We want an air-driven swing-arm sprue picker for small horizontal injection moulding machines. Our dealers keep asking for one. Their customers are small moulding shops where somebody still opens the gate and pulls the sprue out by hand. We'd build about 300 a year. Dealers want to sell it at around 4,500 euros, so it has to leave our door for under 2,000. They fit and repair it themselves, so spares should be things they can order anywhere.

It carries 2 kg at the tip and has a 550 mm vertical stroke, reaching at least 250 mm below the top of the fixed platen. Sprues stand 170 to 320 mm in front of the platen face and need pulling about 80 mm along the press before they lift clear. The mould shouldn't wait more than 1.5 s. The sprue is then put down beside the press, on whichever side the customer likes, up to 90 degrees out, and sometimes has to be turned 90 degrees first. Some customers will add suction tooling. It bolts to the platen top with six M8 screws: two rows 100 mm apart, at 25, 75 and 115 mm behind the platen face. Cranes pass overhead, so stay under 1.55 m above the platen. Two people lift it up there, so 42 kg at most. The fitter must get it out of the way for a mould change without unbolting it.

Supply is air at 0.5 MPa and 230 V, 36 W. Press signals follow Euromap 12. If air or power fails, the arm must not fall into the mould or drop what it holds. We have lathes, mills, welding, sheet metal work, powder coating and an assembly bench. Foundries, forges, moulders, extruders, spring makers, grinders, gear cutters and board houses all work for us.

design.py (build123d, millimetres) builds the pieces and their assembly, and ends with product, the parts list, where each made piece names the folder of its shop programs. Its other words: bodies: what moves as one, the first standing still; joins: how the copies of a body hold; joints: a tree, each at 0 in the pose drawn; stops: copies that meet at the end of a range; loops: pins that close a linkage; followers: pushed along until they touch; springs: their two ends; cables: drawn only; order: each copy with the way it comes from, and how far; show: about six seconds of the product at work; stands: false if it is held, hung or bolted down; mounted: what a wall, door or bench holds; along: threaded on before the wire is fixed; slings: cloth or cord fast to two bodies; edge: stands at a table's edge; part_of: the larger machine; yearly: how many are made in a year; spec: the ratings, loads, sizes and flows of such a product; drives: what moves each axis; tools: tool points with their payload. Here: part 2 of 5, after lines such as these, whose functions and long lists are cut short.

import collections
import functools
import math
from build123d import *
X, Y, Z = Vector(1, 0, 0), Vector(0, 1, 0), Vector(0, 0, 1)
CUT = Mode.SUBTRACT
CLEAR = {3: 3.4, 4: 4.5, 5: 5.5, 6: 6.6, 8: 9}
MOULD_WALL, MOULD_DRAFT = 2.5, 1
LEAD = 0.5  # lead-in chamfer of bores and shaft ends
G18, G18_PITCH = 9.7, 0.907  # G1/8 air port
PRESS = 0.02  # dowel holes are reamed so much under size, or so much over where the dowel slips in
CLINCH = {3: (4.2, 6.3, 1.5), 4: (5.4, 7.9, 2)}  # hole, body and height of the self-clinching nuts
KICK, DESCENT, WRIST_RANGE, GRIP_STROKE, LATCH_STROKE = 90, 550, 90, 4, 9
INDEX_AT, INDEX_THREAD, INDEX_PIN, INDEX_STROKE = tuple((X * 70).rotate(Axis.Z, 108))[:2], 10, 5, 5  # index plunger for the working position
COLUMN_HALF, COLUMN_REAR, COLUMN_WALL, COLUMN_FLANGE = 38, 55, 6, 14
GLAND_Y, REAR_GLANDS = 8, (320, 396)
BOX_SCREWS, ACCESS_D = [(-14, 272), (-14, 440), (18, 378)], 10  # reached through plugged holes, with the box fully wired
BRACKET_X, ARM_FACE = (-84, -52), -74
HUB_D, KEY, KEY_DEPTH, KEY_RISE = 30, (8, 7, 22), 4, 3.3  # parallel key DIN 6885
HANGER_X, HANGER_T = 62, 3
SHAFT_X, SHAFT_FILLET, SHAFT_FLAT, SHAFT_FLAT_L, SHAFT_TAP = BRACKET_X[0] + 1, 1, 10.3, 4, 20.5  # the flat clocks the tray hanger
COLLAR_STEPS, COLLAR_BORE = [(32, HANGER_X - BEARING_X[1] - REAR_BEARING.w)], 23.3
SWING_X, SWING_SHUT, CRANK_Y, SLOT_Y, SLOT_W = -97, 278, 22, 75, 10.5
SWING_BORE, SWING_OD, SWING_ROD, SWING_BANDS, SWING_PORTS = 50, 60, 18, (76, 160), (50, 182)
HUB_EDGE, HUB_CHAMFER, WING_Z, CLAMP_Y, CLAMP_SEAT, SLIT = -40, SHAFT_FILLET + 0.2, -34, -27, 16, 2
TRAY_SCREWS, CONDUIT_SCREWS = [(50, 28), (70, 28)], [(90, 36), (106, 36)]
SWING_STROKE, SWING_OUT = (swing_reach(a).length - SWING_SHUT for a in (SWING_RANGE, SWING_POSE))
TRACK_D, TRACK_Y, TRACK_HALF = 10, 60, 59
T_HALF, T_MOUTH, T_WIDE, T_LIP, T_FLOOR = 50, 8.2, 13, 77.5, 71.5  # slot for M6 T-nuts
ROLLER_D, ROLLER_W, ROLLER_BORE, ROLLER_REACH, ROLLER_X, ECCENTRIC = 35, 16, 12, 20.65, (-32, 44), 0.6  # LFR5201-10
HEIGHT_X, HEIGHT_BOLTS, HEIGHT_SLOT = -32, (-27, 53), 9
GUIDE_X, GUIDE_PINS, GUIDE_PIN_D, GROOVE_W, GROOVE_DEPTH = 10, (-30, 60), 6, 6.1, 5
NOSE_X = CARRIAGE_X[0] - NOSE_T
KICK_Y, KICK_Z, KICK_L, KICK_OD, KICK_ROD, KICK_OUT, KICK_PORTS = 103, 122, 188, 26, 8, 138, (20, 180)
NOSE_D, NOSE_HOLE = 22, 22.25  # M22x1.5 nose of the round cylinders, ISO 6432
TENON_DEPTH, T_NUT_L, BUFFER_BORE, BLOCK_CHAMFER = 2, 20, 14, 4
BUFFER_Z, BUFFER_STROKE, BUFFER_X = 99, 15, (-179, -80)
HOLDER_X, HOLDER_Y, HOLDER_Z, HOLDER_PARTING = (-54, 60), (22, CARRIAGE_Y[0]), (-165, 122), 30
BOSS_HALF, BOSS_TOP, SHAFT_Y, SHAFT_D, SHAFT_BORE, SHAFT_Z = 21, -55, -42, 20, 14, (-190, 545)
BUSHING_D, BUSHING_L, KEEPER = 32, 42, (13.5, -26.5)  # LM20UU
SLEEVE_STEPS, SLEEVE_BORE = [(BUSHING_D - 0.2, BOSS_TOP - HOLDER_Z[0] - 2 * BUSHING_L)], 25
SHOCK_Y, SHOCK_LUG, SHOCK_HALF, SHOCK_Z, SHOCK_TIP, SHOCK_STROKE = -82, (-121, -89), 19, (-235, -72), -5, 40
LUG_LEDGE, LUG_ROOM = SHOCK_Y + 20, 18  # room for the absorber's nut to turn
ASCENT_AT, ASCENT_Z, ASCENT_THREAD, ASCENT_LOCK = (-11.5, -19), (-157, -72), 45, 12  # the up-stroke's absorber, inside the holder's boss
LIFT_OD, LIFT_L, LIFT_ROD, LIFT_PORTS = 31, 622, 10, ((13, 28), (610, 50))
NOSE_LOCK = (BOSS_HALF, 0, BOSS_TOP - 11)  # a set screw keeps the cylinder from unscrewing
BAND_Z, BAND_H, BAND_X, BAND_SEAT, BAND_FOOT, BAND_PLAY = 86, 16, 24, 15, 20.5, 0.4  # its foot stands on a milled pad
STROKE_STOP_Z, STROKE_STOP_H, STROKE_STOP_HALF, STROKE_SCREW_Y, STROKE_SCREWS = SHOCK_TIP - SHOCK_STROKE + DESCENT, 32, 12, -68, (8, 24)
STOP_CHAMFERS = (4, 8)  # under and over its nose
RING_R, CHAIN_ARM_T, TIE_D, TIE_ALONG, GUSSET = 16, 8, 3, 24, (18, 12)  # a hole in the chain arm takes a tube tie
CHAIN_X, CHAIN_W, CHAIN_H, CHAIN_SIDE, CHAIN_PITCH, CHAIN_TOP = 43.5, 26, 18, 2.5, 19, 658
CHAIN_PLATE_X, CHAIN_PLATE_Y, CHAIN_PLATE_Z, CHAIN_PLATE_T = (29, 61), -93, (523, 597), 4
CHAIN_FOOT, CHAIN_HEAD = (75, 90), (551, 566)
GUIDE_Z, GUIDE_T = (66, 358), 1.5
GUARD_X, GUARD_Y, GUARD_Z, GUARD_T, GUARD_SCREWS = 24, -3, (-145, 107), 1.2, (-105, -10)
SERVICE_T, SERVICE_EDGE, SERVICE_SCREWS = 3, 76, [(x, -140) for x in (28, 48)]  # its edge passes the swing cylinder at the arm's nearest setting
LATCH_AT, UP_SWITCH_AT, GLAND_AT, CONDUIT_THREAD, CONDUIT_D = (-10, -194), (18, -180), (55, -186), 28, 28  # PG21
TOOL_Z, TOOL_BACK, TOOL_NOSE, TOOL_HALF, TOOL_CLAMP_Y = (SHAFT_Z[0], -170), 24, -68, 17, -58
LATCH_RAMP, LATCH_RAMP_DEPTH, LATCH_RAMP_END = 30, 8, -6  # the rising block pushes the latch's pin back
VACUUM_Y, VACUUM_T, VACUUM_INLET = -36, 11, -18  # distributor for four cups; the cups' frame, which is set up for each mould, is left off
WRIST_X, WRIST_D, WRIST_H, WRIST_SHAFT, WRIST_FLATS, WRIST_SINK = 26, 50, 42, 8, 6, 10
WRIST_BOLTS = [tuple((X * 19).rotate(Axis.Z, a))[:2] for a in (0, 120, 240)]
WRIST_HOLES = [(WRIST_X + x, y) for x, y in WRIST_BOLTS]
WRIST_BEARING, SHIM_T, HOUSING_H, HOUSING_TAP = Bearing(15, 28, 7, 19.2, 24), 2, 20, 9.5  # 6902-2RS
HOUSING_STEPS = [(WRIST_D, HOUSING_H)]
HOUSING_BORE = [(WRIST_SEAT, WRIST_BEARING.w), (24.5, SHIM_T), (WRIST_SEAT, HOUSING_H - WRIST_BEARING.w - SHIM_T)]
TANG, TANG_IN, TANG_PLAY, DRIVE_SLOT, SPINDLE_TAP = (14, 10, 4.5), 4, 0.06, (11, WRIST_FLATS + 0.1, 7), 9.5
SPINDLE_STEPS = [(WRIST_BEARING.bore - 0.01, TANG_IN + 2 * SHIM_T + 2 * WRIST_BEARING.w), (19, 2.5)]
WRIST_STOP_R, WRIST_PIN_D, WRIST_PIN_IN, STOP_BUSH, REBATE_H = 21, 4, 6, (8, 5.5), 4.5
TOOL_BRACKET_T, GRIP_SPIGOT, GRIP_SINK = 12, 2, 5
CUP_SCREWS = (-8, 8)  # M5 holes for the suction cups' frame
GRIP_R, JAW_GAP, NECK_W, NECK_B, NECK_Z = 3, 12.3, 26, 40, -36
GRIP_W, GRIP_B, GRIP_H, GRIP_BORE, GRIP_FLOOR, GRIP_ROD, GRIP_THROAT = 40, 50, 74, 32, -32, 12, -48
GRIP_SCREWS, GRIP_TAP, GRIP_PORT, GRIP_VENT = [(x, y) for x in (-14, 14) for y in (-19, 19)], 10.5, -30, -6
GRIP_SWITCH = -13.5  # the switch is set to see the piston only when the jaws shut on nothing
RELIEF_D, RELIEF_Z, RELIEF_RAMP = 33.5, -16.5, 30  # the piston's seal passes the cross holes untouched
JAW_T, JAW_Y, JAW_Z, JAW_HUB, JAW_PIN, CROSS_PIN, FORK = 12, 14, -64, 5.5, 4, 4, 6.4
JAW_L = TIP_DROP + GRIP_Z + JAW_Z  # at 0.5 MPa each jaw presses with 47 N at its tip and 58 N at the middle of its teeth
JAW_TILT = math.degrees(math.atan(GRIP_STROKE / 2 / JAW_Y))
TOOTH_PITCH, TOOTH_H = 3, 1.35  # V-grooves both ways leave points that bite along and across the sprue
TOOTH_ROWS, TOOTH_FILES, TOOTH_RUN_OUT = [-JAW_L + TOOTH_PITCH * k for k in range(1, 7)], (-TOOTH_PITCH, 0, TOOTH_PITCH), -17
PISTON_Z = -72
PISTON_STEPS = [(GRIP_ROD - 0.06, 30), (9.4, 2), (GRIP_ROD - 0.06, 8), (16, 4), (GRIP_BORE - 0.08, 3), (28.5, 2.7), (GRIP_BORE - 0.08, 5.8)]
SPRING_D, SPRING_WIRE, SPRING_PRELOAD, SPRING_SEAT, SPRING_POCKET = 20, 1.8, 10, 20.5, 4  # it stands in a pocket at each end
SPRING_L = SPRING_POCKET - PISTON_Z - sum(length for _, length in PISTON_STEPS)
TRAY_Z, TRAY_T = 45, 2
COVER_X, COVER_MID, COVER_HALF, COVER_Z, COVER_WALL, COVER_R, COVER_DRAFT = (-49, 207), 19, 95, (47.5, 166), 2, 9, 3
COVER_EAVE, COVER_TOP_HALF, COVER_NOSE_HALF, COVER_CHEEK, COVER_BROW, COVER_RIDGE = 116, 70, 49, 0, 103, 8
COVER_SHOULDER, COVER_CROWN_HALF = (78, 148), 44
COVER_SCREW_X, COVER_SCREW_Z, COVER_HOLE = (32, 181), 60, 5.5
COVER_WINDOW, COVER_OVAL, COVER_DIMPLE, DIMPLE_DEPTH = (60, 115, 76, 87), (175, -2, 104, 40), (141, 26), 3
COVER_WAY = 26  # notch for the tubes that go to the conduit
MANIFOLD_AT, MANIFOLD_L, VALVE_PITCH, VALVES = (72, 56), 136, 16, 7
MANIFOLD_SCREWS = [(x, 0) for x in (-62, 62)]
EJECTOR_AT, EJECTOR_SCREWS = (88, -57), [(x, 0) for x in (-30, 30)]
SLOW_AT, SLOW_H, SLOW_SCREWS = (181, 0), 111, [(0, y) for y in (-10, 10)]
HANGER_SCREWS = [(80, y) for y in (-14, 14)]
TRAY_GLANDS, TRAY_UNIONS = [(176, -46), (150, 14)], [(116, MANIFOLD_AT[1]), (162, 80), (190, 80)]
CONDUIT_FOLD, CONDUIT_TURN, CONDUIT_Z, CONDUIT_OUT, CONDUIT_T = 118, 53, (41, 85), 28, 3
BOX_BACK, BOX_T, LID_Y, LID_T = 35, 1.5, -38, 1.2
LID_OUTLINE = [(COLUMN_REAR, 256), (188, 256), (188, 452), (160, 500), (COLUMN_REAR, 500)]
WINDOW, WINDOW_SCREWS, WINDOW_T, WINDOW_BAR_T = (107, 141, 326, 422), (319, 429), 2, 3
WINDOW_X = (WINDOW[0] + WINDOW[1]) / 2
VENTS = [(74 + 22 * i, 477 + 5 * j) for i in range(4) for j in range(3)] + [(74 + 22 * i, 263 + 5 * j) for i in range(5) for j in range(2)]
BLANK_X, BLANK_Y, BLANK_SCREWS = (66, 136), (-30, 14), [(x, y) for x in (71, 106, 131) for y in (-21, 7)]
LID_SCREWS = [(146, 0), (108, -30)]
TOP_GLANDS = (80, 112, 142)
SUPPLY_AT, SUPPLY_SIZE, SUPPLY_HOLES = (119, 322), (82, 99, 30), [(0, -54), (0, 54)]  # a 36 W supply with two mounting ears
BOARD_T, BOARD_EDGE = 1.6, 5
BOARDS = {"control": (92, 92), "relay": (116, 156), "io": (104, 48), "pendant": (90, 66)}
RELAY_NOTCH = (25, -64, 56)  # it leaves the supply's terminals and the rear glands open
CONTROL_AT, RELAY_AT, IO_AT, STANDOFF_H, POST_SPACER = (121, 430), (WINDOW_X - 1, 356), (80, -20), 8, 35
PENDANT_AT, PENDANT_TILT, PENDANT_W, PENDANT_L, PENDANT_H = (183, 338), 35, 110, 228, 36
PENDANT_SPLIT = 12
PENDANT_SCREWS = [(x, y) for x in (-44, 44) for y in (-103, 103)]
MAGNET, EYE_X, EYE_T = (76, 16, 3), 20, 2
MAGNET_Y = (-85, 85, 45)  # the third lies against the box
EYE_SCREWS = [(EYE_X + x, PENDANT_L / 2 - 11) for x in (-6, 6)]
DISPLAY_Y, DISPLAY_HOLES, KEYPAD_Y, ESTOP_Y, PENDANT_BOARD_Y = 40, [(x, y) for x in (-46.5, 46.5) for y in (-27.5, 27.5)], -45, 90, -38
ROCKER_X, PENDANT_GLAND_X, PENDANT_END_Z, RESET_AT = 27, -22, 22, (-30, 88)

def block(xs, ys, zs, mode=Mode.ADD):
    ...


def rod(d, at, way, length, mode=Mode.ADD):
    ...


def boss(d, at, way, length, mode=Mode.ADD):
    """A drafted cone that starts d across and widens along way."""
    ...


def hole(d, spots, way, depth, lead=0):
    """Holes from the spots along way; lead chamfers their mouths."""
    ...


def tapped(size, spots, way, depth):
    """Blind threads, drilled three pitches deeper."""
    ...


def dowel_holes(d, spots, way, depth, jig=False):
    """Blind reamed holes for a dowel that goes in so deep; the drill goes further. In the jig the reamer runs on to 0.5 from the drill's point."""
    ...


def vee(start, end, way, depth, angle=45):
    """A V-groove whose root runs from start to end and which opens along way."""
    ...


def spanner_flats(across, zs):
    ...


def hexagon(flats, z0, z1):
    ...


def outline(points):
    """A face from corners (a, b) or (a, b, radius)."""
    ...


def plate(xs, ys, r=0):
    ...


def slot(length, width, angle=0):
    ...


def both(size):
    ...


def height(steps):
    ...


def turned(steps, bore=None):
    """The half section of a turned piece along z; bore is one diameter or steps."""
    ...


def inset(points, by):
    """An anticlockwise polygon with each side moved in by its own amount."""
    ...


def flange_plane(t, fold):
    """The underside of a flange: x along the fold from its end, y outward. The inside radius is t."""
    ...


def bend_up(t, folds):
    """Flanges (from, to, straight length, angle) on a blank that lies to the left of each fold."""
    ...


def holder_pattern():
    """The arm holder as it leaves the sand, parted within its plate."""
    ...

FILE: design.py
def height_slot():
    return Plane.XZ.offset(-HOLDER_Y[1]) * Pos(HEIGHT_X, sum(HEIGHT_BOLTS) / 2) * slot(HEIGHT_BOLTS[1] - HEIGHT_BOLTS[0] + HEIGHT_SLOT + 4, HEIGHT_SLOT, 90)


def make_arm_holder():
    (front, back), low = HOLDER_Y, HOLDER_Z[0]
    with BuildPart() as part:
        add(holder_pattern())
        block((-70, 70), (back, 50), (-200, 200), CUT)
        block((HOLDER_X[1], 70), (0, 50), (-200, 200), CUT)
        block((-70, 70), (-110, 50), (-200, low), CUT)
        block((-40, 40), (-110, front), (BOSS_TOP, BOSS_TOP + 20), CUT)
        block((-40, 40), (-110, LUG_LEDGE), (SHOCK_LUG[1], SHOCK_LUG[1] + LUG_ROOM), CUT)
        block((-40, 40), (0, BAND_FOOT), (BAND_Z - BAND_H, BAND_Z + BAND_H), CUT)
        hole(BUSHING_D, [(0, SHAFT_Y, low)], Z, BOSS_TOP - low, LEAD)
        hole(NOSE_D + 3, [(0, 0, low)], Z, BOSS_TOP - low - 22)
        hole(NOSE_D, [(0, 0, low)], Z, BOSS_TOP - low)
        hole(5, [Vector(NOSE_LOCK) + X * 3], -X, BOSS_HALF)
        hole(20, [(0, SHOCK_Y, SHOCK_LUG[1])], -Z, 40)
        hole(BUFFER_BORE + 0.5, [(*ASCENT_AT, low)], Z, BOSS_TOP - low - ASCENT_THREAD)
        hole(BUFFER_BORE, [(*ASCENT_AT, low)], Z, BOSS_TOP - low)
        tapped(4, [(*KEEPER, low)], Z, 9)
        tapped(4, [(*KEEPER, BOSS_TOP)], -Z, 9)
        extrude(height_slot(), back - front, dir=-Y, mode=CUT)
        block((GUIDE_X - GROOVE_W / 2, GUIDE_X + GROOVE_W / 2), (back - GROOVE_DEPTH, back), (low, 130), CUT)
        hole(5, [(x, back, BAND_Z) for x in (-BAND_X, BAND_X)] + [(x, back, z) for x, z in SERVICE_SCREWS], -Y, back - front)
        hole(4, [(CHAIN_X, back, z) for z in CHAIN_FOOT], -Y, back - front)
        tapped(4, [(HOLDER_X[1], HOLDER_PARTING - 2, z) for z in GUARD_SCREWS], -X, 6)
    return part.part


def make_bushing_sleeve():
    with BuildPart() as part:
        revolve(turned(SLEEVE_STEPS, SLEEVE_BORE), Axis.Z)
    return part.part


def make_cylinder_band():
    wall = LIFT_OD / 2 + 3
    with BuildPart() as part:
        with BuildSketch() as face:
            add(plate(both(2 * BAND_X + 12), (BAND_SEAT, BAND_FOOT)))
            Circle(wall)
            fillet([v for v in face.vertices() if abs(v.X) < wall and abs(v.Y - BAND_SEAT) < 0.1], 3)
            Circle((LIFT_OD + BAND_PLAY) / 2, mode=CUT)
        extrude(amount=BAND_H / 2, both=True)
        hole(CLEAR[5], [(x, BAND_FOOT, 0) for x in (-BAND_X, BAND_X)], -Y, BAND_FOOT - BAND_SEAT)
    return part.part


GUIDE_STEPS = [(SHAFT_D, SHAFT_Z[1] - SHAFT_Z[0])]


def make_guide_shaft():
    with BuildPart() as part:
        revolve(turned(GUIDE_STEPS, SHAFT_BORE), Axis.Z)
    return part.part


STOP_NOSE = SHOCK_Y - SHAFT_Y - 11


def stroke_stop_outline():
    half = STROKE_STOP_HALF
    with BuildSketch() as face:
        Circle(RING_R)
        add(outline([(-half, 0), (-half, STOP_NOSE, 8), (half, STOP_NOSE, 8), (half, 0)]))
        fillet([v for v in face.vertices() if -RING_R < v.Y < -1], 8)
    return face.sketch


def make_stroke_stop():
    half = STROKE_STOP_HALF
    with BuildPart() as part:
        extrude(stroke_stop_outline(), STROKE_STOP_H)
        hole(SHAFT_D, [(0, 0, STROKE_STOP_H)], -Z, STROKE_STOP_H, LEAD)
        for z, way, size in zip((0, STROKE_STOP_H), (-Z, Z), STOP_CHAMFERS):
            vee(*(Vector(x, STOP_NOSE, z) - way * size for x in (-half, half)), way, size)
        block(both(SLIT), (STOP_NOSE, 0), (0, STROKE_STOP_H), CUT)
        spots = [Vector(0, STROKE_SCREW_Y - SHAFT_Y, z) for z in STROKE_SCREWS]
        hole(CLEAR[6], spots, -X, half)
        hole(11, [p - X * half for p in spots], X, 4)
        hole(6, spots, X, half)
    return part.part


ARM_EDGE = Vector(-11, -11), Vector(CHAIN_PLATE_X[0] + 2, CHAIN_PLATE_Y - SHAFT_Y)
ARM_RUN = (ARM_EDGE[1] - ARM_EDGE[0]).normalized()
TIE_AT = ARM_EDGE[0] + ARM_RUN * TIE_ALONG + Z * CHAIN_ARM_T / 2


def make_chain_arm():
    root, tip = ARM_EDGE
    with BuildPart() as part:
        with BuildSketch():
            Circle(RING_R)
            add(outline([(root.X, root.Y), (tip.X, tip.Y), (CHAIN_PLATE_X[1] - 6, tip.Y), (-root.X, -root.Y)]))
        extrude(amount=CHAIN_ARM_T)
        hole(SHAFT_D, [(0, 0, 0)], Z, CHAIN_ARM_T, LEAD)
        hole(4, [(0, 0, CHAIN_ARM_T / 2)], -X, RING_R)
        hole(TIE_D, [TIE_AT], Z.cross(ARM_RUN), 2 * RING_R)
    return part.part


def make_chain_gusset():
    length, drop = GUSSET
    with BuildPart() as part:
        extrude(outline([(0, 0), (0, -drop), (2, -drop), (6, -4, 8), (length, -1), (length, 0)]), CHAIN_PLATE_T)
    return part.part


def make_chain_plate():
    with BuildPart() as part:
        extrude(plate(CHAIN_PLATE_X, CHAIN_PLATE_Z, 5), CHAIN_PLATE_T)
        hole(4, [(CHAIN_X, z, 0) for z in CHAIN_HEAD], Z, CHAIN_PLATE_T)
    return part.part


GUIDE_EDGE = CHAIN_X + CHAIN_W / 2
GUIDE_FOLDS = [((GUIDE_EDGE, GUIDE_Z[0]), (GUIDE_EDGE, GUIDE_Z[1]), 13, 90)]


def make_chain_guide():
    left, (z0, z1) = CHAIN_X - CHAIN_W / 2, GUIDE_Z
    with BuildPart() as part:
        extrude(outline([(left, z0, 2), (GUIDE_EDGE, z0), (GUIDE_EDGE, z1), (left, z1, 3)]), GUIDE_T)
        bend_up(GUIDE_T, GUIDE_FOLDS)
        hole(CLEAR[4], [(CHAIN_X, z, 0) for z in CHAIN_FOOT], Z, GUIDE_T)
    return part.part


GUARD_EDGES = (GUARD_X + 2 * GUARD_T, HOLDER_X[1] - GUARD_T)
GUARD_LOW = GUARD_Z[0] + 8
GUARD_FOLDS = [((GUARD_EDGES[0], 55), (GUARD_EDGES[0], GUARD_LOW), 5.6, -90), ((GUARD_EDGES[1], GUARD_LOW), (GUARD_EDGES[1], GUARD_Z[1]), HOLDER_Y[1] - GUARD_Y - 2 * GUARD_T - 2, -90)]


def make_chain_guard():
    (left, right), (z0, z1) = GUARD_EDGES, GUARD_Z
    with BuildPart() as part:
        foot = [(left, GUARD_LOW), (left + 1.5, GUARD_LOW, 0.7), (left + 1.5, z0, 5), (right - 1.5, z0, 5), (right - 1.5, GUARD_LOW, 0.7), (right, GUARD_LOW)]
        extrude(outline([*foot, (right, z1), (left + 8, z1, 6), (left + 1.5, z1 - 24, 30), (left + 1.5, 55, 0.7), (left, 55)]), GUARD_T)
        bend_up(GUARD_T, GUARD_FOLDS)
        hole(CLEAR[4], [(HOLDER_X[1], z, GUARD_Y + GUARD_T - HOLDER_PARTING + 2) for z in GUARD_SCREWS], X, GUARD_T)
    return part.part


def make_service_bracket():
    with BuildPart() as part:
        corners = [(-24, -207, 8), (SERVICE_EDGE, -209, 14), (SERVICE_EDGE, -166, 10), (57, -152, 6), (57, -131, 5), (19, -131, 5), (19, -160, 6), (-24, -176, 8)]
        extrude(outline(corners), SERVICE_T)
        for d, spots in ((14.2, [LATCH_AT]), (12.2, [UP_SWITCH_AT]), (CONDUIT_THREAD + 0.5, [GLAND_AT]), (CLEAR[5], SERVICE_SCREWS)):
            hole(d, [(x, z, 0) for x, z in spots], Z, SERVICE_T)
    return part.part


TOOL_T = TOOL_Z[1] - TOOL_Z[0]
RAMP_ROOT, RAMP_H = TOOL_BACK + 1, (LATCH_RAMP_DEPTH + 1) / math.tan(math.radians(LATCH_RAMP))


def tool_block_outline():
    return outline([(-TOOL_HALF, TOOL_BACK, 4), (-TOOL_HALF, TOOL_NOSE, 4), (TOOL_HALF, TOOL_NOSE, 4), (TOOL_HALF, -TOOL_BACK, 6), (WRIST_X + 26, -TOOL_BACK, 20),
                    (WRIST_X + 26, TOOL_BACK, 20)])


def make_tool_block():
    with BuildPart() as part:
        extrude(tool_block_outline(), TOOL_T)
        hole(SHAFT_D, [(0, SHAFT_Y, TOOL_T)], -Z, TOOL_T, LEAD)
        hole(LIFT_ROD, [(0, 0, 0)], Z, TOOL_T)
        block(both(SLIT), (TOOL_NOSE, SHAFT_Y), (0, TOOL_T), CUT)
        hole(CLEAR[4], [(x, y, 0) for x, y in WRIST_HOLES], Z, TOOL_T)
        hole(8, [(x, y, TOOL_T) for x, y in WRIST_HOLES], -Z, WRIST_SINK)
        run_out = Vector(LATCH_RAMP_END, RAMP_ROOT, TOOL_T - RAMP_H)
        vee(run_out - X * TOOL_HALF, run_out, Z, RAMP_H, LATCH_RAMP)
        add(Solid.make_cone(0, LATCH_RAMP_DEPTH + 1, RAMP_H, Plane(run_out)), mode=CUT)
        clamp = Vector(0, TOOL_CLAMP_Y, TOOL_T / 2)
        hole(CLEAR[6], [clamp], -X, TOOL_HALF)
        hole(11, [clamp - X * TOOL_HALF], X, 6)
        hole(6, [clamp], X, TOOL_HALF)
        tapped(4, [(TOOL_HALF, VACUUM_Y, TOOL_T / 2)], -X, 6.1)
    return part.part


def stop_rebate():
    """The quarter turn in which the wrist's stop bush runs."""
    side, far = STOP_BUSH[0] / 2, WRIST_D / 2 + 7
    with BuildSketch() as face:
        add(plate((-far, side), (-side, far)))
        Circle(WRIST_STOP_R - side - 0.5, mode=CUT)
        fillet(face.vertices(), 3)
    return face.face()


def make_wrist_housing():
    with BuildPart() as part:
        revolve(turned(HOUSING_STEPS, HOUSING_BORE), Axis.Z)
        extrude(stop_rebate(), REBATE_H, dir=Z, mode=CUT)
        tapped(4, [(x, y, HOUSING_H) for x, y in WRIST_BOLTS], -Z, HOUSING_TAP)
    return part.part


def tang():
    return slot(TANG[0] - TANG_PLAY, TANG[1] - TANG_PLAY)


def make_wrist_spindle():
    with BuildPart() as part:
        revolve(turned(SPINDLE_STEPS), Axis.Z)
        extrude(plate(both(20), both(20)) - tang(), TANG[2], dir=Z, mode=CUT)
        extrude(Pos(0, 0, height(SPINDLE_STEPS)) * slot(*DRIVE_SLOT[:2]), DRIVE_SLOT[2], dir=-Z, mode=CUT)
        tapped(6, [(0, 0, 0)], Z, SPINDLE_TAP)
    return part.part


def tool_bracket_outline():
    half, side, nose = GRIP_W / 2, GRIP_B / 2, WRIST_X + 12
    return outline([(-half, -side, GRIP_R), (half, -side, 6), (nose, -9, 6), (nose, 9, 6), (half, side, 6), (-half, side, GRIP_R)])


def tang_pocket():
    return Pos(WRIST_X, 0, TOOL_BRACKET_T) * slot(*TANG[:2])


SPIGOT_RING = RELIEF_D - 0.1


def make_tool_bracket():
    with BuildPart() as part:
        extrude(tool_bracket_outline(), TOOL_BRACKET_T)
        rod(SPIGOT_RING, (0, 0, 0), -Z, GRIP_SPIGOT)
        hole(SPRING_SEAT, [(0, 0, 0)], -Z, GRIP_SPIGOT)
        extrude(tang_pocket(), TANG[2], dir=-Z, mode=CUT)
        hole(CLEAR[6], [(WRIST_X, 0, 0)], Z, TOOL_BRACKET_T)
        dowel_holes(WRIST_PIN_D - PRESS, [(WRIST_X - WRIST_STOP_R, 0, TOOL_BRACKET_T)], -Z, WRIST_PIN_IN)
        hole(CLEAR[4], [(x, y, 0) for x, y in GRIP_SCREWS], Z, TOOL_BRACKET_T)
        hole(8, [(x, y, TOOL_BRACKET_T) for x, y in GRIP_SCREWS], -Z, GRIP_SINK)
        tapped(5, [(-GRIP_W / 2, y, TOOL_BRACKET_T / 2) for y in CUP_SCREWS], X, 10)
    return part.part


RAMP_L = (RELIEF_D - GRIP_BORE) / 2 / math.tan(math.radians(RELIEF_RAMP))


def gripper_neck():
    return plate(both(NECK_W), both(NECK_B), GRIP_R)


def make_gripper_body():
    with BuildPart() as part:
        extrude(plate(both(GRIP_W), both(GRIP_B), GRIP_R), NECK_Z)
        extrude(gripper_neck(), -GRIP_H)
        hole(GRIP_BORE, [(0, 0, 0)], -Z, -GRIP_FLOOR)
        hole(RELIEF_D, [(0, 0, 0)], -Z, -RELIEF_Z, LEAD)
        add(Solid.make_cone(RELIEF_D / 2, GRIP_BORE / 2, RAMP_L, Plane((0, 0, RELIEF_Z), z_dir=-Z)), mode=CUT)
        hole(GRIP_ROD, [(0, 0, GRIP_FLOOR)], -Z, GRIP_FLOOR - GRIP_THROAT, LEAD)
        block(both(JAW_GAP), both(GRIP_B), (-GRIP_H, GRIP_THROAT), CUT)
        tapped(4, [(x, y, 0) for x, y in GRIP_SCREWS], -Z, GRIP_TAP)
        hole(JAW_PIN - PRESS, [(GRIP_W / 2, y, JAW_Z) for y in (-JAW_Y, JAW_Y)], -X, GRIP_W)
        hole(CROSS_PIN + 1, [(GRIP_W / 2, 0, JAW_Z - GRIP_STROKE / 2)], -X, GRIP_W)
        hole(2, [(GRIP_W / 2, 0, GRIP_VENT)], -X, GRIP_W / 2)
        tapped(5, [(0, -GRIP_B / 2, GRIP_PORT)], Y, 4.5)
        hole(2, [(0, -GRIP_B / 2, GRIP_PORT)], Y, GRIP_B / 2)
        hole(5, [(0, -GRIP_B / 2, GRIP_SWITCH)], Y, GRIP_B / 2)
    return part.part


CROSS_Z = JAW_Z - GRIP_STROKE / 2 - PISTON_Z
FORK_DEPTH = 13


def make_gripper_piston():
    with BuildPart() as part:
        revolve(turned(PISTON_STEPS), Axis.Z)
        block(both(FORK), both(GRIP_ROD), (0, FORK_DEPTH), CUT)
        hole(CROSS_PIN - PRESS, [(GRIP_ROD / 2, 0, CROSS_Z)], -X, GRIP_ROD)
        hole(SPRING_SEAT, [(0, 0, height(PISTON_STEPS))], -Z, SPRING_POCKET)
    return part.part


JAW_ARM = (0.1, FORK / 2 - 0.15)


def jaw_finger():
    hub = JAW_HUB
    return outline([(hub, hub, 5), (-hub, hub, 5), (-hub, -11, 6), (-JAW_Y, -21, 3), (-JAW_Y, -JAW_L), (-JAW_Y + 4.5, -JAW_L, 1.5), (hub, -10, 20)])


def jaw_lever():
    return Rot(0, 0, -JAW_TILT) * outline([(0, -4.5), (0, 4.5), (-JAW_Y - 5.4, 4.5, 3.5), (-JAW_Y - 5.4, -4.5, 3.5)])


def jaw_slot():
    return Rot(0, 0, -JAW_TILT) * Pos(-JAW_Y - 0.1, 0) * slot(CROSS_PIN + 1.1, CROSS_PIN + 0.1)


def jaw_grooves():
    """The roots of the grooves between the teeth, from end to end."""
    root, side = TOOTH_H - JAW_Y, JAW_T / 2 + 3
    return [((-side, root, z), (side, root, z)) for z in TOOTH_ROWS] + [((x, root, -JAW_L - 3), (x, root, TOOTH_RUN_OUT)) for x in TOOTH_FILES]

def make_jaw():
    """Drawn shut about its pivot; the thin arm reaches the cross pin."""
    with BuildPart() as part:
        extrude(Plane.YZ * jaw_finger(), JAW_T / 2, both=True)
        extrude(Plane.YZ.offset(JAW_ARM[0]) * (jaw_lever() - jaw_slot()), JAW_ARM[1] - JAW_ARM[0])
        hole(JAW_PIN + 0.05, [(JAW_T / 2, 0, 0)], -X, JAW_T)
        for start, end in jaw_grooves():
            vee(start, end, -Y, TOOTH_H)
    return part.part


def make_gripper_spring():
    with BuildPart() as part:
        with BuildSketch():
            Circle(SPRING_D / 2)
            Circle(SPRING_D / 2 - SPRING_WIRE, mode=CUT)
        extrude(amount=SPRING_L)
    return part.part


# ---------------------------------------------------------------- valve box
def cover_planes():
    """The cover's facets, each facing out; the first two are its sides and the last its front slope."""
    (x0, x1), (z0, z1), lean = COVER_X, COVER_Z, math.tan(math.radians(COVER_DRAFT))
    inside = Vector(80, COVER_MID, 90)

    def through(a, b, c):
        a, b, c = (Vector(p[0], COVER_MID + p[1], p[2]) for p in (a, b, c))
        normal = (b - a).cross(c - a).normalized()
        return Plane(a, z_dir=normal if normal.dot(a - inside) > 0 else -normal)

    eave, brow = COVER_HALF - lean * (COVER_EAVE - z0), x0 + lean * (COVER_BROW - z0)
    planes = [through((0, s * COVER_HALF, z0), (1, s * COVER_HALF, z0), (0, s * eave, COVER_EAVE)) for s in (-1, 1)]
    for s in (-1, 1):
        planes += [through((0, s * eave, COVER_EAVE), (1, s * eave, COVER_EAVE), (0, s * COVER_TOP_HALF, z1)),
                   through((COVER_CHEEK, s * COVER_HALF, z0), (x0, s * COVER_NOSE_HALF, z0), (COVER_CHEEK + 2, s * eave, COVER_EAVE)),
                   through((COVER_CHEEK + 8, s * eave, COVER_EAVE - 4), (brow, s * (COVER_NOSE_HALF - 8), COVER_BROW - 6), (COVER_RIDGE + 10, s * (COVER_TOP_HALF - 4), z1))]
    planes += [through((0, s * COVER_SHOULDER[0], COVER_SHOULDER[1]), (1, s * COVER_SHOULDER[0], COVER_SHOULDER[1]), (0, s * COVER_CROWN_HALF, z1)) for s in (-1, 1)]
    return planes + [through((x1, 0, z0), (x1, 1, z0), (x1 - lean * 100, 0, z0 + 100)), through((x0, 0, z0), (x0, 1, z0), (brow, 0, COVER_BROW)),
                     through((0, 0, z1), (1, 0, z1), (0, 1, z1)), through((brow, 0, COVER_BROW), (brow, 1, COVER_BROW), (COVER_RIDGE, 0, z1))]


def on_cover(plane, at, way):
    """The facet's plane, moved to where a line meets it."""
    return Plane(Vector(at) + way * ((plane.origin - Vector(at)).dot(plane.z_dir) / way.dot(plane.z_dir)), (X - plane.z_dir * plane.z_dir.X), plane.z_dir)


COVER_SEATS = [on_cover(side, (x, 0, COVER_SCREW_Z), Y) for side in cover_planes()[:2] for x in COVER_SCREW_X]
DIMPLES = [on_cover(cover_planes()[-2], (*COVER_DIMPLE, 0), Z), on_cover(cover_planes()[-1], (-22, COVER_DIMPLE[1], 0), Z)]
COVER_EXIT = on_cover(cover_planes()[6], (-12, 0, COVER_Z[0] + 3), Y)


@functools.cache
def cover_form(wall):
    """The solid under the cover's skin, wall deep."""
    with BuildPart() as part:
        block((-100, 250), (-120, 160), (COVER_Z[0] - 20, 200))
        for plane in cover_planes():
            split(bisect_by=plane.offset(-COVER_R), keep=Keep.BOTTOM)
        offset(amount=COVER_R - wall)
        for plane in DIMPLES:
            extrude(plane.offset(-DIMPLE_DEPTH - wall) * plate(both(11 + wall), both(11 + wall), 2.5 + wall / 2), DIMPLE_DEPTH + 1, taper=-35, mode=CUT)
    return part.part


def cover_openings():
    """The oval for the speed controller, the vacuum switch's window and the notch for the tubes."""
    return (Pos(*COVER_OVAL[:2], COVER_EAVE) * slot(*COVER_OVAL[2:], 90), Plane.XZ * plate(COVER_WINDOW[:2], COVER_WINDOW[2:], 3.2),
            COVER_EXIT * slot(62, COVER_WAY, 90))


def make_valve_cover():
    oval, window, notch = cover_openings()
    with BuildPart() as part:
        add(cover_form(0))
        add(cover_form(COVER_WALL), mode=CUT)
        split(bisect_by=Plane.XY.offset(COVER_Z[0]))
        extrude(oval, 60, dir=Z, mode=CUT)
        extrude(window, COVER_HALF, dir=-Y, mode=CUT)
        extrude(notch, 8, dir=-COVER_EXIT.z_dir, mode=CUT)
        for plane in COVER_SEATS + DIMPLES:
            hole(COVER_HOLE, [plane.origin], -plane.z_dir, 8)
    return part.part


TRAY_HALF = COVER_HALF - COVER_WALL - 2 * TRAY_T - 0.1
TRAY_FOLDS = [((10, COVER_MID - TRAY_HALF), (195, COVER_MID - TRAY_HALF), 19, 90 + COVER_DRAFT), ((195, COVER_MID + TRAY_HALF), (10, COVER_MID + TRAY_HALF), 19, 90 + COVER_DRAFT),
              ((BRACKET_X[1] + 2 * TRAY_T, 79), (BRACKET_X[1] + 2 * TRAY_T, 41), 24, -90)]


TRAY_INSIDE = flange_plane(TRAY_T, TRAY_FOLDS[0]).offset(TRAY_T).origin + Z * TRAY_Z


def about(centre, spots):
    return [(centre[0] + x, centre[1] + y) for x, y in spots]


def board_holes(name):
    w, h = BOARDS[name]
    return [(sx * (w / 2 - BOARD_EDGE), sy * (h / 2 - BOARD_EDGE)) for sx in (-1, 1) for sy in (-1, 1)]


def make_valve_tray():
    low, high, nose, rear = COVER_MID - TRAY_HALF, COVER_MID + TRAY_HALF, BRACKET_X[1] + 2 * TRAY_T, COVER_X[1] - 3
    with BuildPart() as part:
        extrude(outline([(10, low), (195, low), (195, low + 3), (rear, low + 3, 4), (rear, high - 3, 4), (195, high - 3), (195, high), (10, high), (10, high - 3), (-6, high - 3),
                         (nose + 8, 79), (nose, 79), (nose, 41), (nose + 3, 41), (nose + 3, COVER_MID - COVER_NOSE_HALF + 3), (-3, low + 3), (10, low + 3)]), TRAY_T)
        bend_up(TRAY_T, TRAY_FOLDS)
        for d, spots in ((CLINCH[4][0], about(MANIFOLD_AT, MANIFOLD_SCREWS) + HANGER_SCREWS), (CLEAR[4], about(EJECTOR_AT, EJECTOR_SCREWS) + about(SLOW_AT, SLOW_SCREWS)),
                         (4.2, about(IO_AT, board_holes("io"))), (16.2, TRAY_GLANDS), (14.2, TRAY_UNIONS)):
            hole(d, [(x, y, 0) for x, y in spots], Z, TRAY_T)
        hole(CLEAR[5], [(BRACKET_X[1], y, z - TRAY_Z) for y, z in TRAY_SCREWS], X, TRAY_T)
        for plane in COVER_SEATS:
            hole(CLINCH[4][0], [plane.origin - Z * TRAY_Z], -plane.z_dir, 6)
    return part.part


HANGER_HALF = 24
HANGER_FOLDS = [((HANGER_HALF, TRAY_Z - 2 * HANGER_T), (-HANGER_HALF, TRAY_Z - 2 * HANGER_T), 20, 90)]


def make_tray_hanger():
    top = HANGER_FOLDS[0][0][1]
    with BuildPart() as part:
        with BuildSketch():
            Circle(HANGER_HALF)
            add(plate(both(2 * HANGER_HALF), (0, top)))
            Circle(COLLAR_BORE / 2, mode=CUT)
            add(plate((SHAFT_FLAT + 0.2, COLLAR_BORE / 2 + 1), both(COLLAR_BORE)))
        extrude(amount=HANGER_T)
        bend_up(HANGER_T, HANGER_FOLDS)
        hole(CLEAR[4], [(y, TRAY_Z, x - HANGER_X) for x, y in HANGER_SCREWS], -Y, HANGER_T)
    return part.part


CONDUIT_FOLDS = [((CONDUIT_FOLD, CONDUIT_Z[0]), (CONDUIT_FOLD, CONDUIT_Z[1]), CONDUIT_OUT + 24, CONDUIT_TURN)]
CONDUIT_SEAT = flange_plane(CONDUIT_T, CONDUIT_FOLDS[0]).location * Pos((CONDUIT_Z[1] - CONDUIT_Z[0]) / 2, CONDUIT_OUT)


def make_conduit_bracket():
    with BuildPart() as part:
        corners = [(82, 27, 3), (112, 27, 3), (CONDUIT_FOLD, CONDUIT_Z[0]), (CONDUIT_FOLD, CONDUIT_Z[1]), (104, CONDUIT_Z[1], 5), (82, 44, 5)]
        extrude(outline(corners), CONDUIT_T)
        bend_up(CONDUIT_T, CONDUIT_FOLDS)
        hole(CLEAR[5], [(y, z, 0) for y, z in CONDUIT_SCREWS], Z, CONDUIT_T)
        hole(CONDUIT_THREAD + 0.5, [CONDUIT_SEAT.position], CONDUIT_SEAT.z_axis.direction, CONDUIT_T)
    return part.part


# ---------------------------------------------------------------- control box
LID_PLAY = (0.3, 0.5, 0.5, 0.3)  # least under the two flanges that are screwed
BOX_OUTLINE = inset(LID_OUTLINE, [LID_T + play for play in LID_PLAY] + [0])
BOX_BLANK, LID_BLANK = inset(BOX_OUTLINE, [2 * BOX_T] * 5), inset(LID_OUTLINE, [2 * LID_T] * 4 + [0.5])
BOX_FOLDS = [(p, q, BOX_BACK - LID_Y - LID_T - 2 * BOX_T - 1.5, 90) for p, q in zip(BOX_BLANK, BOX_BLANK[1:] + BOX_BLANK[:1])]
LID_FOLDS = [((BLANK_X[1] + 2, LID_BLANK[0][1]), LID_BLANK[1], 50, -90)] + [(p, q, 13, -90) for p, q in zip(LID_BLANK[1:4], LID_BLANK[2:])]
BOX_LOW, BOX_TOP, BOX_REAR = BOX_OUTLINE[0][1], BOX_OUTLINE[3][1], BOX_OUTLINE[1][0]
BOX_SLOPE = Z.cross(Vector(*BOX_OUTLINE[2]) - Vector(*BOX_OUTLINE[3])).normalized()
BOX_GLANDS = [(Vector(x, BOX_TOP, BOX_BACK - GLAND_Y), Y) for x in TOP_GLANDS] + [((Vector(*BOX_OUTLINE[2]) + Vector(*BOX_OUTLINE[3])) / 2 + Z * (BOX_BACK - GLAND_Y),
        -BOX_SLOPE if BOX_SLOPE.X < 0 else BOX_SLOPE)] \
    + [(Vector(BOX_REAR, z, BOX_BACK - GLAND_Y), X) for z in REAR_GLANDS]
BOX_STANDOFFS = about(CONTROL_AT, board_holes("control")) + about(RELAY_AT, board_holes("relay")) + about(SUPPLY_AT, SUPPLY_HOLES)
EARTH_AT, LID_EARTH_AT = (170, 270), (174, 280)


def make_control_box():
    with BuildPart() as part:
        extrude(outline(BOX_BLANK), BOX_T)
        bend_up(BOX_T, BOX_FOLDS)
        hole(4.2, [(x, z, 0) for x, z in BOX_STANDOFFS], Z, BOX_T)
        hole(4, [(*EARTH_AT, 0)], Z, BOX_T)
        hole(CLEAR[5], [(COLUMN_REAR, z, BOX_BACK - y) for y, z in BOX_SCREWS], X, BOX_T)
        hole(ACCESS_D, [(BOX_REAR, z, BOX_BACK - y) for y, z in BOX_SCREWS], -X, BOX_T)
        for at, way in BOX_GLANDS:
            hole(16.2, [at], -way, BOX_T)
        hole(CLINCH[3][0], [(x, BOX_LOW, BOX_BACK - y) for x, y in BLANK_SCREWS + LID_SCREWS[:1]], Y, BOX_T)
        hole(CLINCH[3][0], [(x, BOX_TOP, BOX_BACK - y) for x, y in LID_SCREWS[1:]], -Y, BOX_T)
        (x0, y0), (x1, y1) = BLANK_SCREWS[0], BLANK_SCREWS[-1]
        block((x0 + 7, x1 - 7), (BOX_LOW, BOX_LOW + BOX_T), (BOX_BACK - y1 + 7, BOX_BACK - y0 - 7), CUT)  # spare socket opening
    return part.part


def make_control_lid():
    root = LID_FOLDS[0][0]
    with BuildPart() as part:
        extrude(outline([(LID_BLANK[0][0], root[1] + 1.5), (root[0], root[1] + 1.5, 0.7), root, *LID_BLANK[1:]]), LID_T)
        bend_up(LID_T, LID_FOLDS)
        with BuildSketch():
            add(plate(WINDOW[:2], WINDOW[2:], 3))
            with Locations(*VENTS):
                SlotOverall(18, 2)
            with Locations(*[(WINDOW_X, z) for z in WINDOW_SCREWS]):
                Circle(CLEAR[3] / 2)
        extrude(amount=LID_T, mode=CUT)
        for (x, y), z, way in zip(LID_SCREWS, (LID_OUTLINE[0][1], LID_OUTLINE[3][1]), (Y, -Y)):
            hole(CLEAR[3], [(x, z, LID_Y + LID_T - y)], way, LID_T)
    return part.part


WINDOW_L = WINDOW_SCREWS[1] - WINDOW_SCREWS[0]


def make_window():
    with BuildPart() as part:
        extrude(plate(both(WINDOW[1] - WINDOW[0] + 10), both(WINDOW_L + 14), 3), WINDOW_T)
        hole(CLEAR[3], [(0, y, 0) for y in both(WINDOW_L)], Z, WINDOW_T)
    return part.part


def make_window_bar():
    with BuildPart() as part:
        extrude(plate(both(10), both(WINDOW_L + 12), 2), WINDOW_BAR_T)
        hole(3, [(0, y, 0) for y in both(WINDOW_L)], Z, WINDOW_BAR_T)
    return part.part


def make_blanking_plate():
    with BuildPart() as part:
        extrude(plate(BLANK_X, BLANK_Y, 2), LID_T)
        hole(CLEAR[3], [(x, y, 0) for x, y in BLANK_SCREWS], Z, LID_T)
    return part.part


def board_outline(name):
    (x0, x1), (y0, y1) = map(both, BOARDS[name])
    x, low, high = RELAY_NOTCH
    notch = [(x1, low), (x, low, 2), (x, high, 2), (x1, high)] if name == "relay" else []
    return outline([(x0, y0), (x1, y0), *notch, (x1, y1), (x0, y1)])


def circuit_board(name):
    with BuildPart() as part:
        extrude(board_outline(name), BOARD_T)
        hole(3.2, [(x, y, 0) for x, y in board_holes(name)], Z, BOARD_T)
    return part.part


def make_control_board():
    return circuit_board("control")


def make_relay_board():
    return circuit_board("relay")


def make_io_board():
    return circuit_board("io")


def make_pendant_board():
    return circuit_board("pendant")


# ---------------------------------------------------------------- pendant
PENDANT_BOSS, DISPLAY_Z = 11, PENDANT_H - MOULD_WALL - 9
PENDANT_PARTING = Plane.XY.offset(PENDANT_SPLIT)
PENDANT_END = PENDANT_L / 2 - (PENDANT_END_Z - PENDANT_SPLIT) * math.tan(math.radians(MOULD_DRAFT))


def pendant_outline(wall=0.0):
    return PENDANT_PARTING * plate(both(PENDANT_W - 2 * wall), both(PENDANT_L - 2 * wall), 6 - wall)


@functools.cache
def pendant_back_skin():
    with BuildPart() as part:
        extrude(-pendant_outline(), PENDANT_SPLIT, taper=MOULD_DRAFT)
        chamfer(part.faces().sort_by(Axis.Z)[0].edges(), 3)
        for y in MAGNET_Y:
            extrude(Pos(0, y) * slot(MAGNET[0] + 0.4, MAGNET[1] + 0.4), MAGNET[2], mode=CUT)
        extrude(plate(both(PENDANT_W - 36), (MAGNET_Y[0] + 15, MAGNET_Y[2] - 15), 3), 0.6, mode=CUT)
        for x, y in PENDANT_SCREWS:
            boss(6.2, (x, y, PENDANT_SPLIT - 3), -Z, PENDANT_SPLIT, CUT)
    return part.part


def make_pendant_back():
    with BuildPart() as room:
        extrude(-pendant_outline(MOULD_WALL), PENDANT_SPLIT - MOULD_WALL, taper=MOULD_DRAFT)
        chamfer(room.faces().sort_by(Axis.Z)[0].edges(), 1.6)
    with BuildPart() as part:
        add(pendant_back_skin())
        add(room.part, mode=CUT)
        for y in MAGNET_Y:
            extrude(Pos(0, y, 1) * slot(MAGNET[0] + 5, MAGNET[1] + 5), MAGNET[2] + 1.2, taper=MOULD_DRAFT)
        for x, y in PENDANT_SCREWS:
            boss(10, (x, y, PENDANT_SPLIT), -Z, PENDANT_SPLIT - 2)
        for spots, top in ((about((0, PENDANT_BOARD_Y), board_holes("pendant")), PENDANT_BOSS), (EYE_SCREWS, PENDANT_SPLIT - EYE_T)):
            for x, y in spots:
                boss(6, (x, y, top), -Z, top - 2)
            hole(2.3, [(x, y, top) for x, y in spots], -Z, top - 2)
        add(pendant_back_skin(), mode=Mode.INTERSECT)
        hole(3.3, [(x, y, 0) for x, y in PENDANT_SCREWS], Z, PENDANT_SPLIT)
        block((EYE_X - 12.3, EYE_X + 12.3), (PENDANT_L / 2 - 5, PENDANT_L / 2), (PENDANT_SPLIT - EYE_T, PENDANT_SPLIT), CUT)
    return part.part


@functools.cache
def pendant_front_skin():
    with BuildPart() as part:
        extrude(pendant_outline(), PENDANT_H - PENDANT_SPLIT, taper=MOULD_DRAFT)
        fillet(part.faces().sort_by(Axis.Z)[-1].edges(), 2.5)
    return part.part


def pendant_ports(outward=0):
    """The openings for the cable gland and the power switch, with flat seats for both."""
    inner, outer = MOULD_WALL - PENDANT_END, -PENDANT_END + 0.2
    with BuildPart() as part:
        rod(12.2, (PENDANT_GLAND_X, inner + 0.3, PENDANT_END_Z), -Y, 4)
        block((ROCKER_X - 9.6, ROCKER_X + 9.6), (outer - 1, inner + 0.3), (PENDANT_END_Z - 6.5, PENDANT_END_Z + 6.5))
        block((PENDANT_GLAND_X - 12, ROCKER_X + 13), (outer - 1 - outward, outer), (PENDANT_END_Z - 8.5, PENDANT_END_Z + 9))
    return part.part


def make_pendant_front():
    inner = PENDANT_H - MOULD_WALL
    with BuildPart() as room:
        extrude(pendant_outline(MOULD_WALL), inner - PENDANT_SPLIT, taper=MOULD_DRAFT)
        fillet(room.faces().sort_by(Axis.Z)[-1].edges(), 1)
    with BuildPart() as part:
        add(pendant_front_skin())
        add(room.part, mode=CUT)
        for spots, low in ((PENDANT_SCREWS, PENDANT_SPLIT), (about((0, DISPLAY_Y), DISPLAY_HOLES), DISPLAY_Z)):
            for x, y in spots:
                boss(6, (x, y, low), Z, inner - low + 0.5)
            hole(2.3, [(x, y, low) for x, y in spots], Z, 9)
        extrude(Pos(0, DISPLAY_Y, inner) * plate(both(77), both(26), 1.5), MOULD_WALL, mode=CUT)
        extrude(Pos(0, KEYPAD_Y + 38, inner) * plate(both(24), both(3), 1), MOULD_WALL, mode=CUT)
        hole(16.2, [(0, ESTOP_Y, inner)], Z, MOULD_WALL)
        hole(12.2, [(*RESET_AT, inner)], Z, MOULD_WALL)
        add(pendant_ports(), mode=CUT)
    return part.part


def make_pendant_eye():
    with BuildPart() as part:
        with BuildSketch():
            add(plate(both(24), (-16, 12), 2))
            with Locations((0, 14)):
                Circle(14)
                Circle(5.5, mode=CUT)
            with Locations((0, 19)):
                SlotOverall(10, 5, rotation=90, mode=CUT)
        extrude(amount=EYE_T)
        hole(3.3, [(x - EYE_X, y - PENDANT_L / 2, 0) for x, y in EYE_SCREWS], Z, EYE_T)
    return part.part


# ---------------------------------------------------------------- standard parts
NUTS = {"ISO4032 M4": (4, 7, 3.2), "ISO7040 M8": (8, 13, 6.8), "ISO4032 M10": (10, 16, 8.4), "ISO4035 M5x0.5": (5, 8, 2.7), "ISO4035 M10x1": (10, 16, 5),
        "ISO4035 M10x1.25": (10, 16, 5), "ISO4035 M12x1": (12, 18, 6), "ISO4035 M12x1.25": (12, 18, 6), "ISO4035 M12x1.5": (12, 18, 6), "ISO4035 M14x1.5": (14, 21, 7),
        "ISO4035 M16x1.5": (16, 24, 8), "ISO4035 M20x1.5": (20, 30, 10), "nose nut M22x1.5": (NOSE_D, 27, 8), "conduit lock nut PG21": (CONDUIT_THREAD, 34, 5)}
WASHERS = {"ISO7089 M4": (4.3, 9, 0.8), "ISO7089 M8": (8.4, 16, 1.6), "thick washer M8": (8.4, 18, 4), "wedge-lock washer M10": (10.7, 21, 2.5), "silicone washer M4": (4.3, 9, 0.8),
           "wide washer DIN9021 M4": (4.3, 12, 1), "wide washer DIN9021 M5": (5.3, 15, 1.2), "wide washer DIN9021 M6": (6.4, 18, 1.6), "shim ring DIN988 15x21x2": (15.1, 21, SHIM_T)}
HEADS = {"ISO4762": {4: (7, 4), 5: (8.5, 5), 6: (10, 6), 8: (13, 8), 10: (16, 10)}, "ISO7045": {3: (5.6, 2.4), 4: (8, 3.1)}, "ISO7380": {3: (5.7, 1.65), 4: (7.6, 2.2), 5: (9.5, 2.75)},
         "TAPPING": {2.9: (5.5, 2.4)}}


@functools.cache
def standard(name):
    """Screws, nuts, washers and pins to their standard's sizes."""
    kind = name.split()[0]
    with BuildPart() as part:
        if name in NUTS:
            d, flats, h = NUTS[name]
            stack([(flats, h)] + [(flats - 1, 0.3 * d)] * (kind == "ISO7040"), 0, d, (0,))
        elif kind == "CLINCH":
            d = int(name[-1])
            stack([(CLINCH[d][0], 0.9), CLINCH[d][1:]], -0.9, d)
        elif name in WASHERS:
            d, outside, h = WASHERS[name]
            rod(outside, (0, 0, 0), Z, h)
            hole(d, [(0, 0, 0)], Z, h)
        else:
            d, length = map(float, name.split()[-1].lstrip("M").split("x"))
            if kind == "ORING":
                Torus((d + length) / 2, length / 2)
            elif kind in ("ISO2338", "STUD"):
                rod(d, (0, 0, 0), Z, length)
            elif kind == "weld":
                stack([(d + 1.5, 0.8), (d, length - 0.8)])
            elif kind == "DIN923":
                stack([(d, 9), (d + 2, length), (13, 3.1)], -9 - length)
                block(both(13), both(1.6), (1.6, 3.1), CUT)
            elif kind == "STANDOFF":
                rod(4.2, (0, 0, 0), Z, length)
                hole(d, [(0, 0, 0)], Z, length)
            else:
                rod(d, (0, 0, 0), -Z, length)
                top = 0
                if kind == "ISO10642":
                    add(Solid.make_cone(1.12 * d, d / 2, 0.62 * d, Plane((0, 0, 0), z_dir=-Z)))
                elif kind == "ISO4017":
                    hexagon(10, 0, 4)
                elif kind in HEADS:
                    across, top = HEADS[kind][d]
                    rod(across, (0, 0, 0), Z, top)
                    fillet(part.faces().sort_by(Axis.Z)[-1].edges(), 0.1 * d if kind == "ISO4762" else 0.6 * top)
                if kind != "ISO4017":
                    with BuildSketch(Plane.XY.offset(top)):
                        RegularPolygon((0.46 if kind == "ISO4762" else 0.3) * d, 6)
                    extrude(amount=-0.45 * d, mode=CUT)
    return part.part


def stack(steps, start=0.0, bore=0.0, hexes=()):
    """A round bought part from (diameter, length) steps along z; the steps named in hexes are hexagons."""
    z = start
    for k, (d, length) in enumerate(steps):
        hexagon(d, z, z + length) if k in hexes else rod(d, (0, 0, z), Z, length)
        z += length
    if bore:
        hole(bore, [(0, 0, start)], Z, z - start)


@functools.cache
def round_part(steps, start=0.0, bore=0.0, hexes=()):
    with BuildPart() as part:
        stack(steps, start, bore, hexes)
    return part.part


# ---------------------------------------------------------------- bought units
def port(at, way):
    hole(14, [Vector(at) + way * 4], -way, 4)
    hole(G18, [at], -way, 6)


def thread(d, pitch, start, end, male=True):
    return {"male": male, "d": d, "pitch": pitch, "from": list(start), "to": list(end)}


def port_thread(at, way):
    return thread(G18, G18_PITCH, at, Vector(at) - way * 6, False)


def outer_ring(size):
    with BuildPart() as part:
        stack([(size.d, size.w)], 0, size.inner - 1.8)
        for z, way in ((0, Z), (size.w, -Z)):
            hole(size.inner + 0.2, [(0, 0, z)], way, size.w / 3 + 0.05)
            hole(size.lip, [(0, 0, z)], way, 0.3)
    return part.part


def inner_ring(size, corner):
    with BuildPart() as part:
        stack([(d, size.w / 3) for d in (size.inner, size.inner - 2, size.inner)])
        for z, way in ((0, Z), (size.w, -Z)):
            hole(size.bore, [(0, 0, z)], way, size.w, corner)
    return part.part


SWING_FLAT, SWING_ROOM, ROD_END_L = 28, 62, 50
KICK_FLAT, KICK_ROOM, LIFT_FLAT, LIFT_ROOM = 12, -150, 14, -592
SWING_TAPS = [((0, SWING_FLAT, z), Y) for z in SWING_PORTS]
KICK_TAPS = [((KICK_FLAT, 0, -z), X) for z in KICK_PORTS]
LIFT_TAPS = [(Vector(LIFT_FLAT, 0, -z).rotate(Axis.Z, -a), X.rotate(Axis.Z, -a)) for z, a in LIFT_PORTS]
LIFT_TIP = BOSS_TOP - TOOL_Z[0] - 4


def swing_barrel():
    with BuildPart() as part:
        stack([(SWING_OD, 36), (SWING_OD - 2, 1.5), (SWING_OD, 97), (SWING_OD - 2, 1.5), (SWING_OD, 27), (32, 10)], 32)
        for zs in ((32, 68), (168, 195)):
            for ys in ((SWING_FLAT, 40), (-40, -SWING_FLAT)):
                block((-40, 40), ys, zs, CUT)
        extrude(Plane.YZ * outline([(-8, -16), (8, -16), (16, -8), (16, 32), (-16, 32), (-16, -8)]), 9, both=True)
        hole(14, [(-9, 0, 0)], X, 18)
        rod(8, (-20, -6, 32), -Z, 12)  # cushion needle
        hole(SWING_BORE, [(0, 0, SWING_ROOM)], Z, SWING_STROKE + 20)
        hole(SWING_ROD + 0.1, [(0, 0, SWING_ROOM)], Z, 150)
        for at, way in SWING_TAPS:
            port(at, way)
    return part.part


def swing_rod():
    return round_part(((SWING_BORE - 0.1, 20), (SWING_ROD, SWING_SHUT - SWING_ROOM - 20 - ROD_END_L - 8), (12, 22)), SWING_ROOM)


def rod_end():
    with BuildPart() as part:
        stack([(19, 6.5), (17.5, 26), (11.9, 6)], -ROD_END_L, hexes=(0,))
        rod(32, (-6, 0, 0), X, 12)
        rod(15.4, (-8, 0, 0), X, 16)
        hole(12, [(-8, 0, 0)], X, 16)
        hole(12, [(0, 0, -ROD_END_L)], Z, 22)
    return part.part


def band_switch():
    with BuildPart() as part:
        rod(SWING_OD + 3, (0, 0, -4), Z, 8)
        block((-SWING_OD / 2 - 9, -SWING_OD / 2), (-5, 5), (-6, 6))
        hole(SWING_OD, [(0, 0, -6)], Z, 12)
    return part.part


def kick_barrel():
    with BuildPart() as part:
        stack([(KICK_OD, KICK_L), (NOSE_D, 18)], -KICK_L)
        for zs in ((-KICK_L, 16 - KICK_L), (-42, 0)):
            for xs in ((KICK_FLAT, 20), (-20, -KICK_FLAT)):
                block(xs, (-20, 20), zs, CUT)
                block((-20, 20), xs, zs, CUT)
        hole(20, [(0, 0, KICK_ROOM)], Z, KICK + 14)
        hole(KICK_ROD + 0.1, [(0, 0, KICK_ROOM)], Z, KICK_L)
        for at, way in KICK_TAPS:
            port(at, way)
    return part.part


def kick_rod():
    with BuildPart() as part:
        stack([(19.9, 14), (KICK_ROD, KICK_OUT - KICK_ROOM - 14)], KICK_ROOM)
        hole(5, [(0, 0, KICK_OUT)], -Z, 11)
    return part.part


def lift_barrel():
    with BuildPart() as part:
        stack([(LIFT_OD, 26), (LIFT_OD - 1, 1), (LIFT_OD, LIFT_L - 54), (LIFT_OD - 1, 1), (LIFT_OD, 26), (NOSE_D, 20)], -LIFT_L)
        hole(25, [(0, 0, LIFT_ROOM)], Z, DESCENT + 16)
        hole(LIFT_ROD + 0.1, [(0, 0, LIFT_ROOM)], Z, LIFT_L)
        for at, way in LIFT_TAPS:
            port(at, way)
        way = X.rotate(Axis.Z, -105)
        needle = way * (LIFT_OD / 2 - 3) + Z * (19 - LIFT_L)
        hole(9, [needle], way, 3)
        rod(4.5, needle, way, 2)  # cushion needle
        hole(4, [(x, 0, -LIFT_L) for x in (-9, 9)], Z, 4)
    return part.part


def lift_rod():
    return round_part(((24.9, 16), (LIFT_ROD, LIFT_TIP - LIFT_ROOM - 16)), LIFT_ROOM)


ABSORBERS = {"kick": (BUFFER_BORE, BUFFER_X[1] - BUFFER_X[0], BUFFER_STROKE, 4, NOSE_X - BUFFER_X[1] + BUFFER_STROKE, 12, 8),
             "ascent": (BUFFER_BORE, ASCENT_Z[1] - ASCENT_Z[0], BUFFER_STROKE, 4, ASCENT_Z[0] - TOOL_Z[1] + BUFFER_STROKE, 12, 8),
             "descent": (20, SHOCK_Z[1] - SHOCK_Z[0], SHOCK_STROKE, 7, SHOCK_TIP - SHOCK_Z[1], 19, 12)}


def absorber(name):
    """Body, plunger and cap, with the plunger out."""
    d, length, stroke, stem, reach, cap_d, cap_h = ABSORBERS[name]
    with BuildPart() as body:
        stack([(d, length)], -length)
        hole(d - 6, [(0, 0, -8)], -Z, stroke + 8)
        hole(stem + 0.1, [(0, 0, 0)], -Z, 8)
        if name == "kick":
            spanner_flats(d - 2, (-length, 10 - length))
    with BuildPart() as cap:
        stack([(cap_d, cap_h)], reach - cap_h)
        fillet(cap.faces().sort_by(Axis.Z)[-1].edges(), 3)
    return body.part, round_part(((d - 6.1, 8), (stem, reach - cap_h + 4), (cap_d - 2, 4)), -16), cap.part


@functools.cache
def air_fitting(d, needle=False, tube=6):
    """A push-in elbow with its outlet along x; with a needle it is a speed controller."""
    s, wider = 1 if d > 6 else 0.7, tube - 6
    with BuildPart() as part:
        stack([(d, 5 * s), (11.5 * s, 4 * s), (11 * s + wider / 2, 12 * s)] + [(8, 3), (4, 4), (8, 5)] * needle, -5 * s, hexes=(1, 3))
        rod(9.5 * s + wider, (0, 0, 10.5 * s), X, 19 * s)
    return part.part


def roller():
    with BuildPart() as part:
        stack([(20, 0.5), (ROLLER_D, ROLLER_W - 1), (20, 0.5)], 0, ROLLER_BORE)
        with Locations((0, 0, ROLLER_W / 2)):
            Torus(ROLLER_REACH + 0.3, TRACK_D / 2 + 0.3, mode=CUT)
    return part.part


def t_nut(neck):
    with BuildPart() as part:
        block(both(T_NUT_L), both(T_WIDE - 0.6), (-5, 0))
        block(both(T_NUT_L), both(T_MOUTH - 0.2), (0, neck))
        hole(6, [(0, 0, -5)], Z, 5 + neck)
    return part.part


def parallel_key():
    with BuildPart() as part:
        extrude(slot(KEY[2], KEY[0]), KEY[1])
    return part.part


def index_plunger():
    """Body, and pin with its knob lifted into the rest position."""
    with BuildPart() as body:
        stack([(INDEX_THREAD, 30), (12, 5)], 0, INDEX_PIN + 0.05, (1,))
        hole(7.6, [(0, 0, 8)], Z, INDEX_STROKE + 4)
    return body.part, round_part(((INDEX_PIN, 8 + INDEX_STROKE), (7.5, 4), (INDEX_PIN, 23), (14, 6), (21, 9)))


WRIST_TAPS = [(Vector(WRIST_D / 2 - 1, 0, -20).rotate(Axis.Z, a), X.rotate(Axis.Z, a)) for a in (-75, -35)]


def wrist_case():
    with BuildPart() as part:
        stack([(WRIST_D, 12), (WRIST_D - 2, 20), (WRIST_D, WRIST_H - 32)], -WRIST_H)
        rod(WRIST_BEARING.d - 0.05, (0, 0, -WRIST_H), -Z, 1)
        hole(WRIST_SHAFT + 0.05, [(0, 0, -WRIST_H - 1)], Z, WRIST_H - 5)
        hole(24, [(0, 0, -30)], Z, 18)
        hole(CLEAR[4], [(x, y, 0) for x, y in WRIST_BOLTS], -Z, WRIST_H)
        for at, way in WRIST_TAPS:
            hole(5, [at], -way, 5)
    return part.part
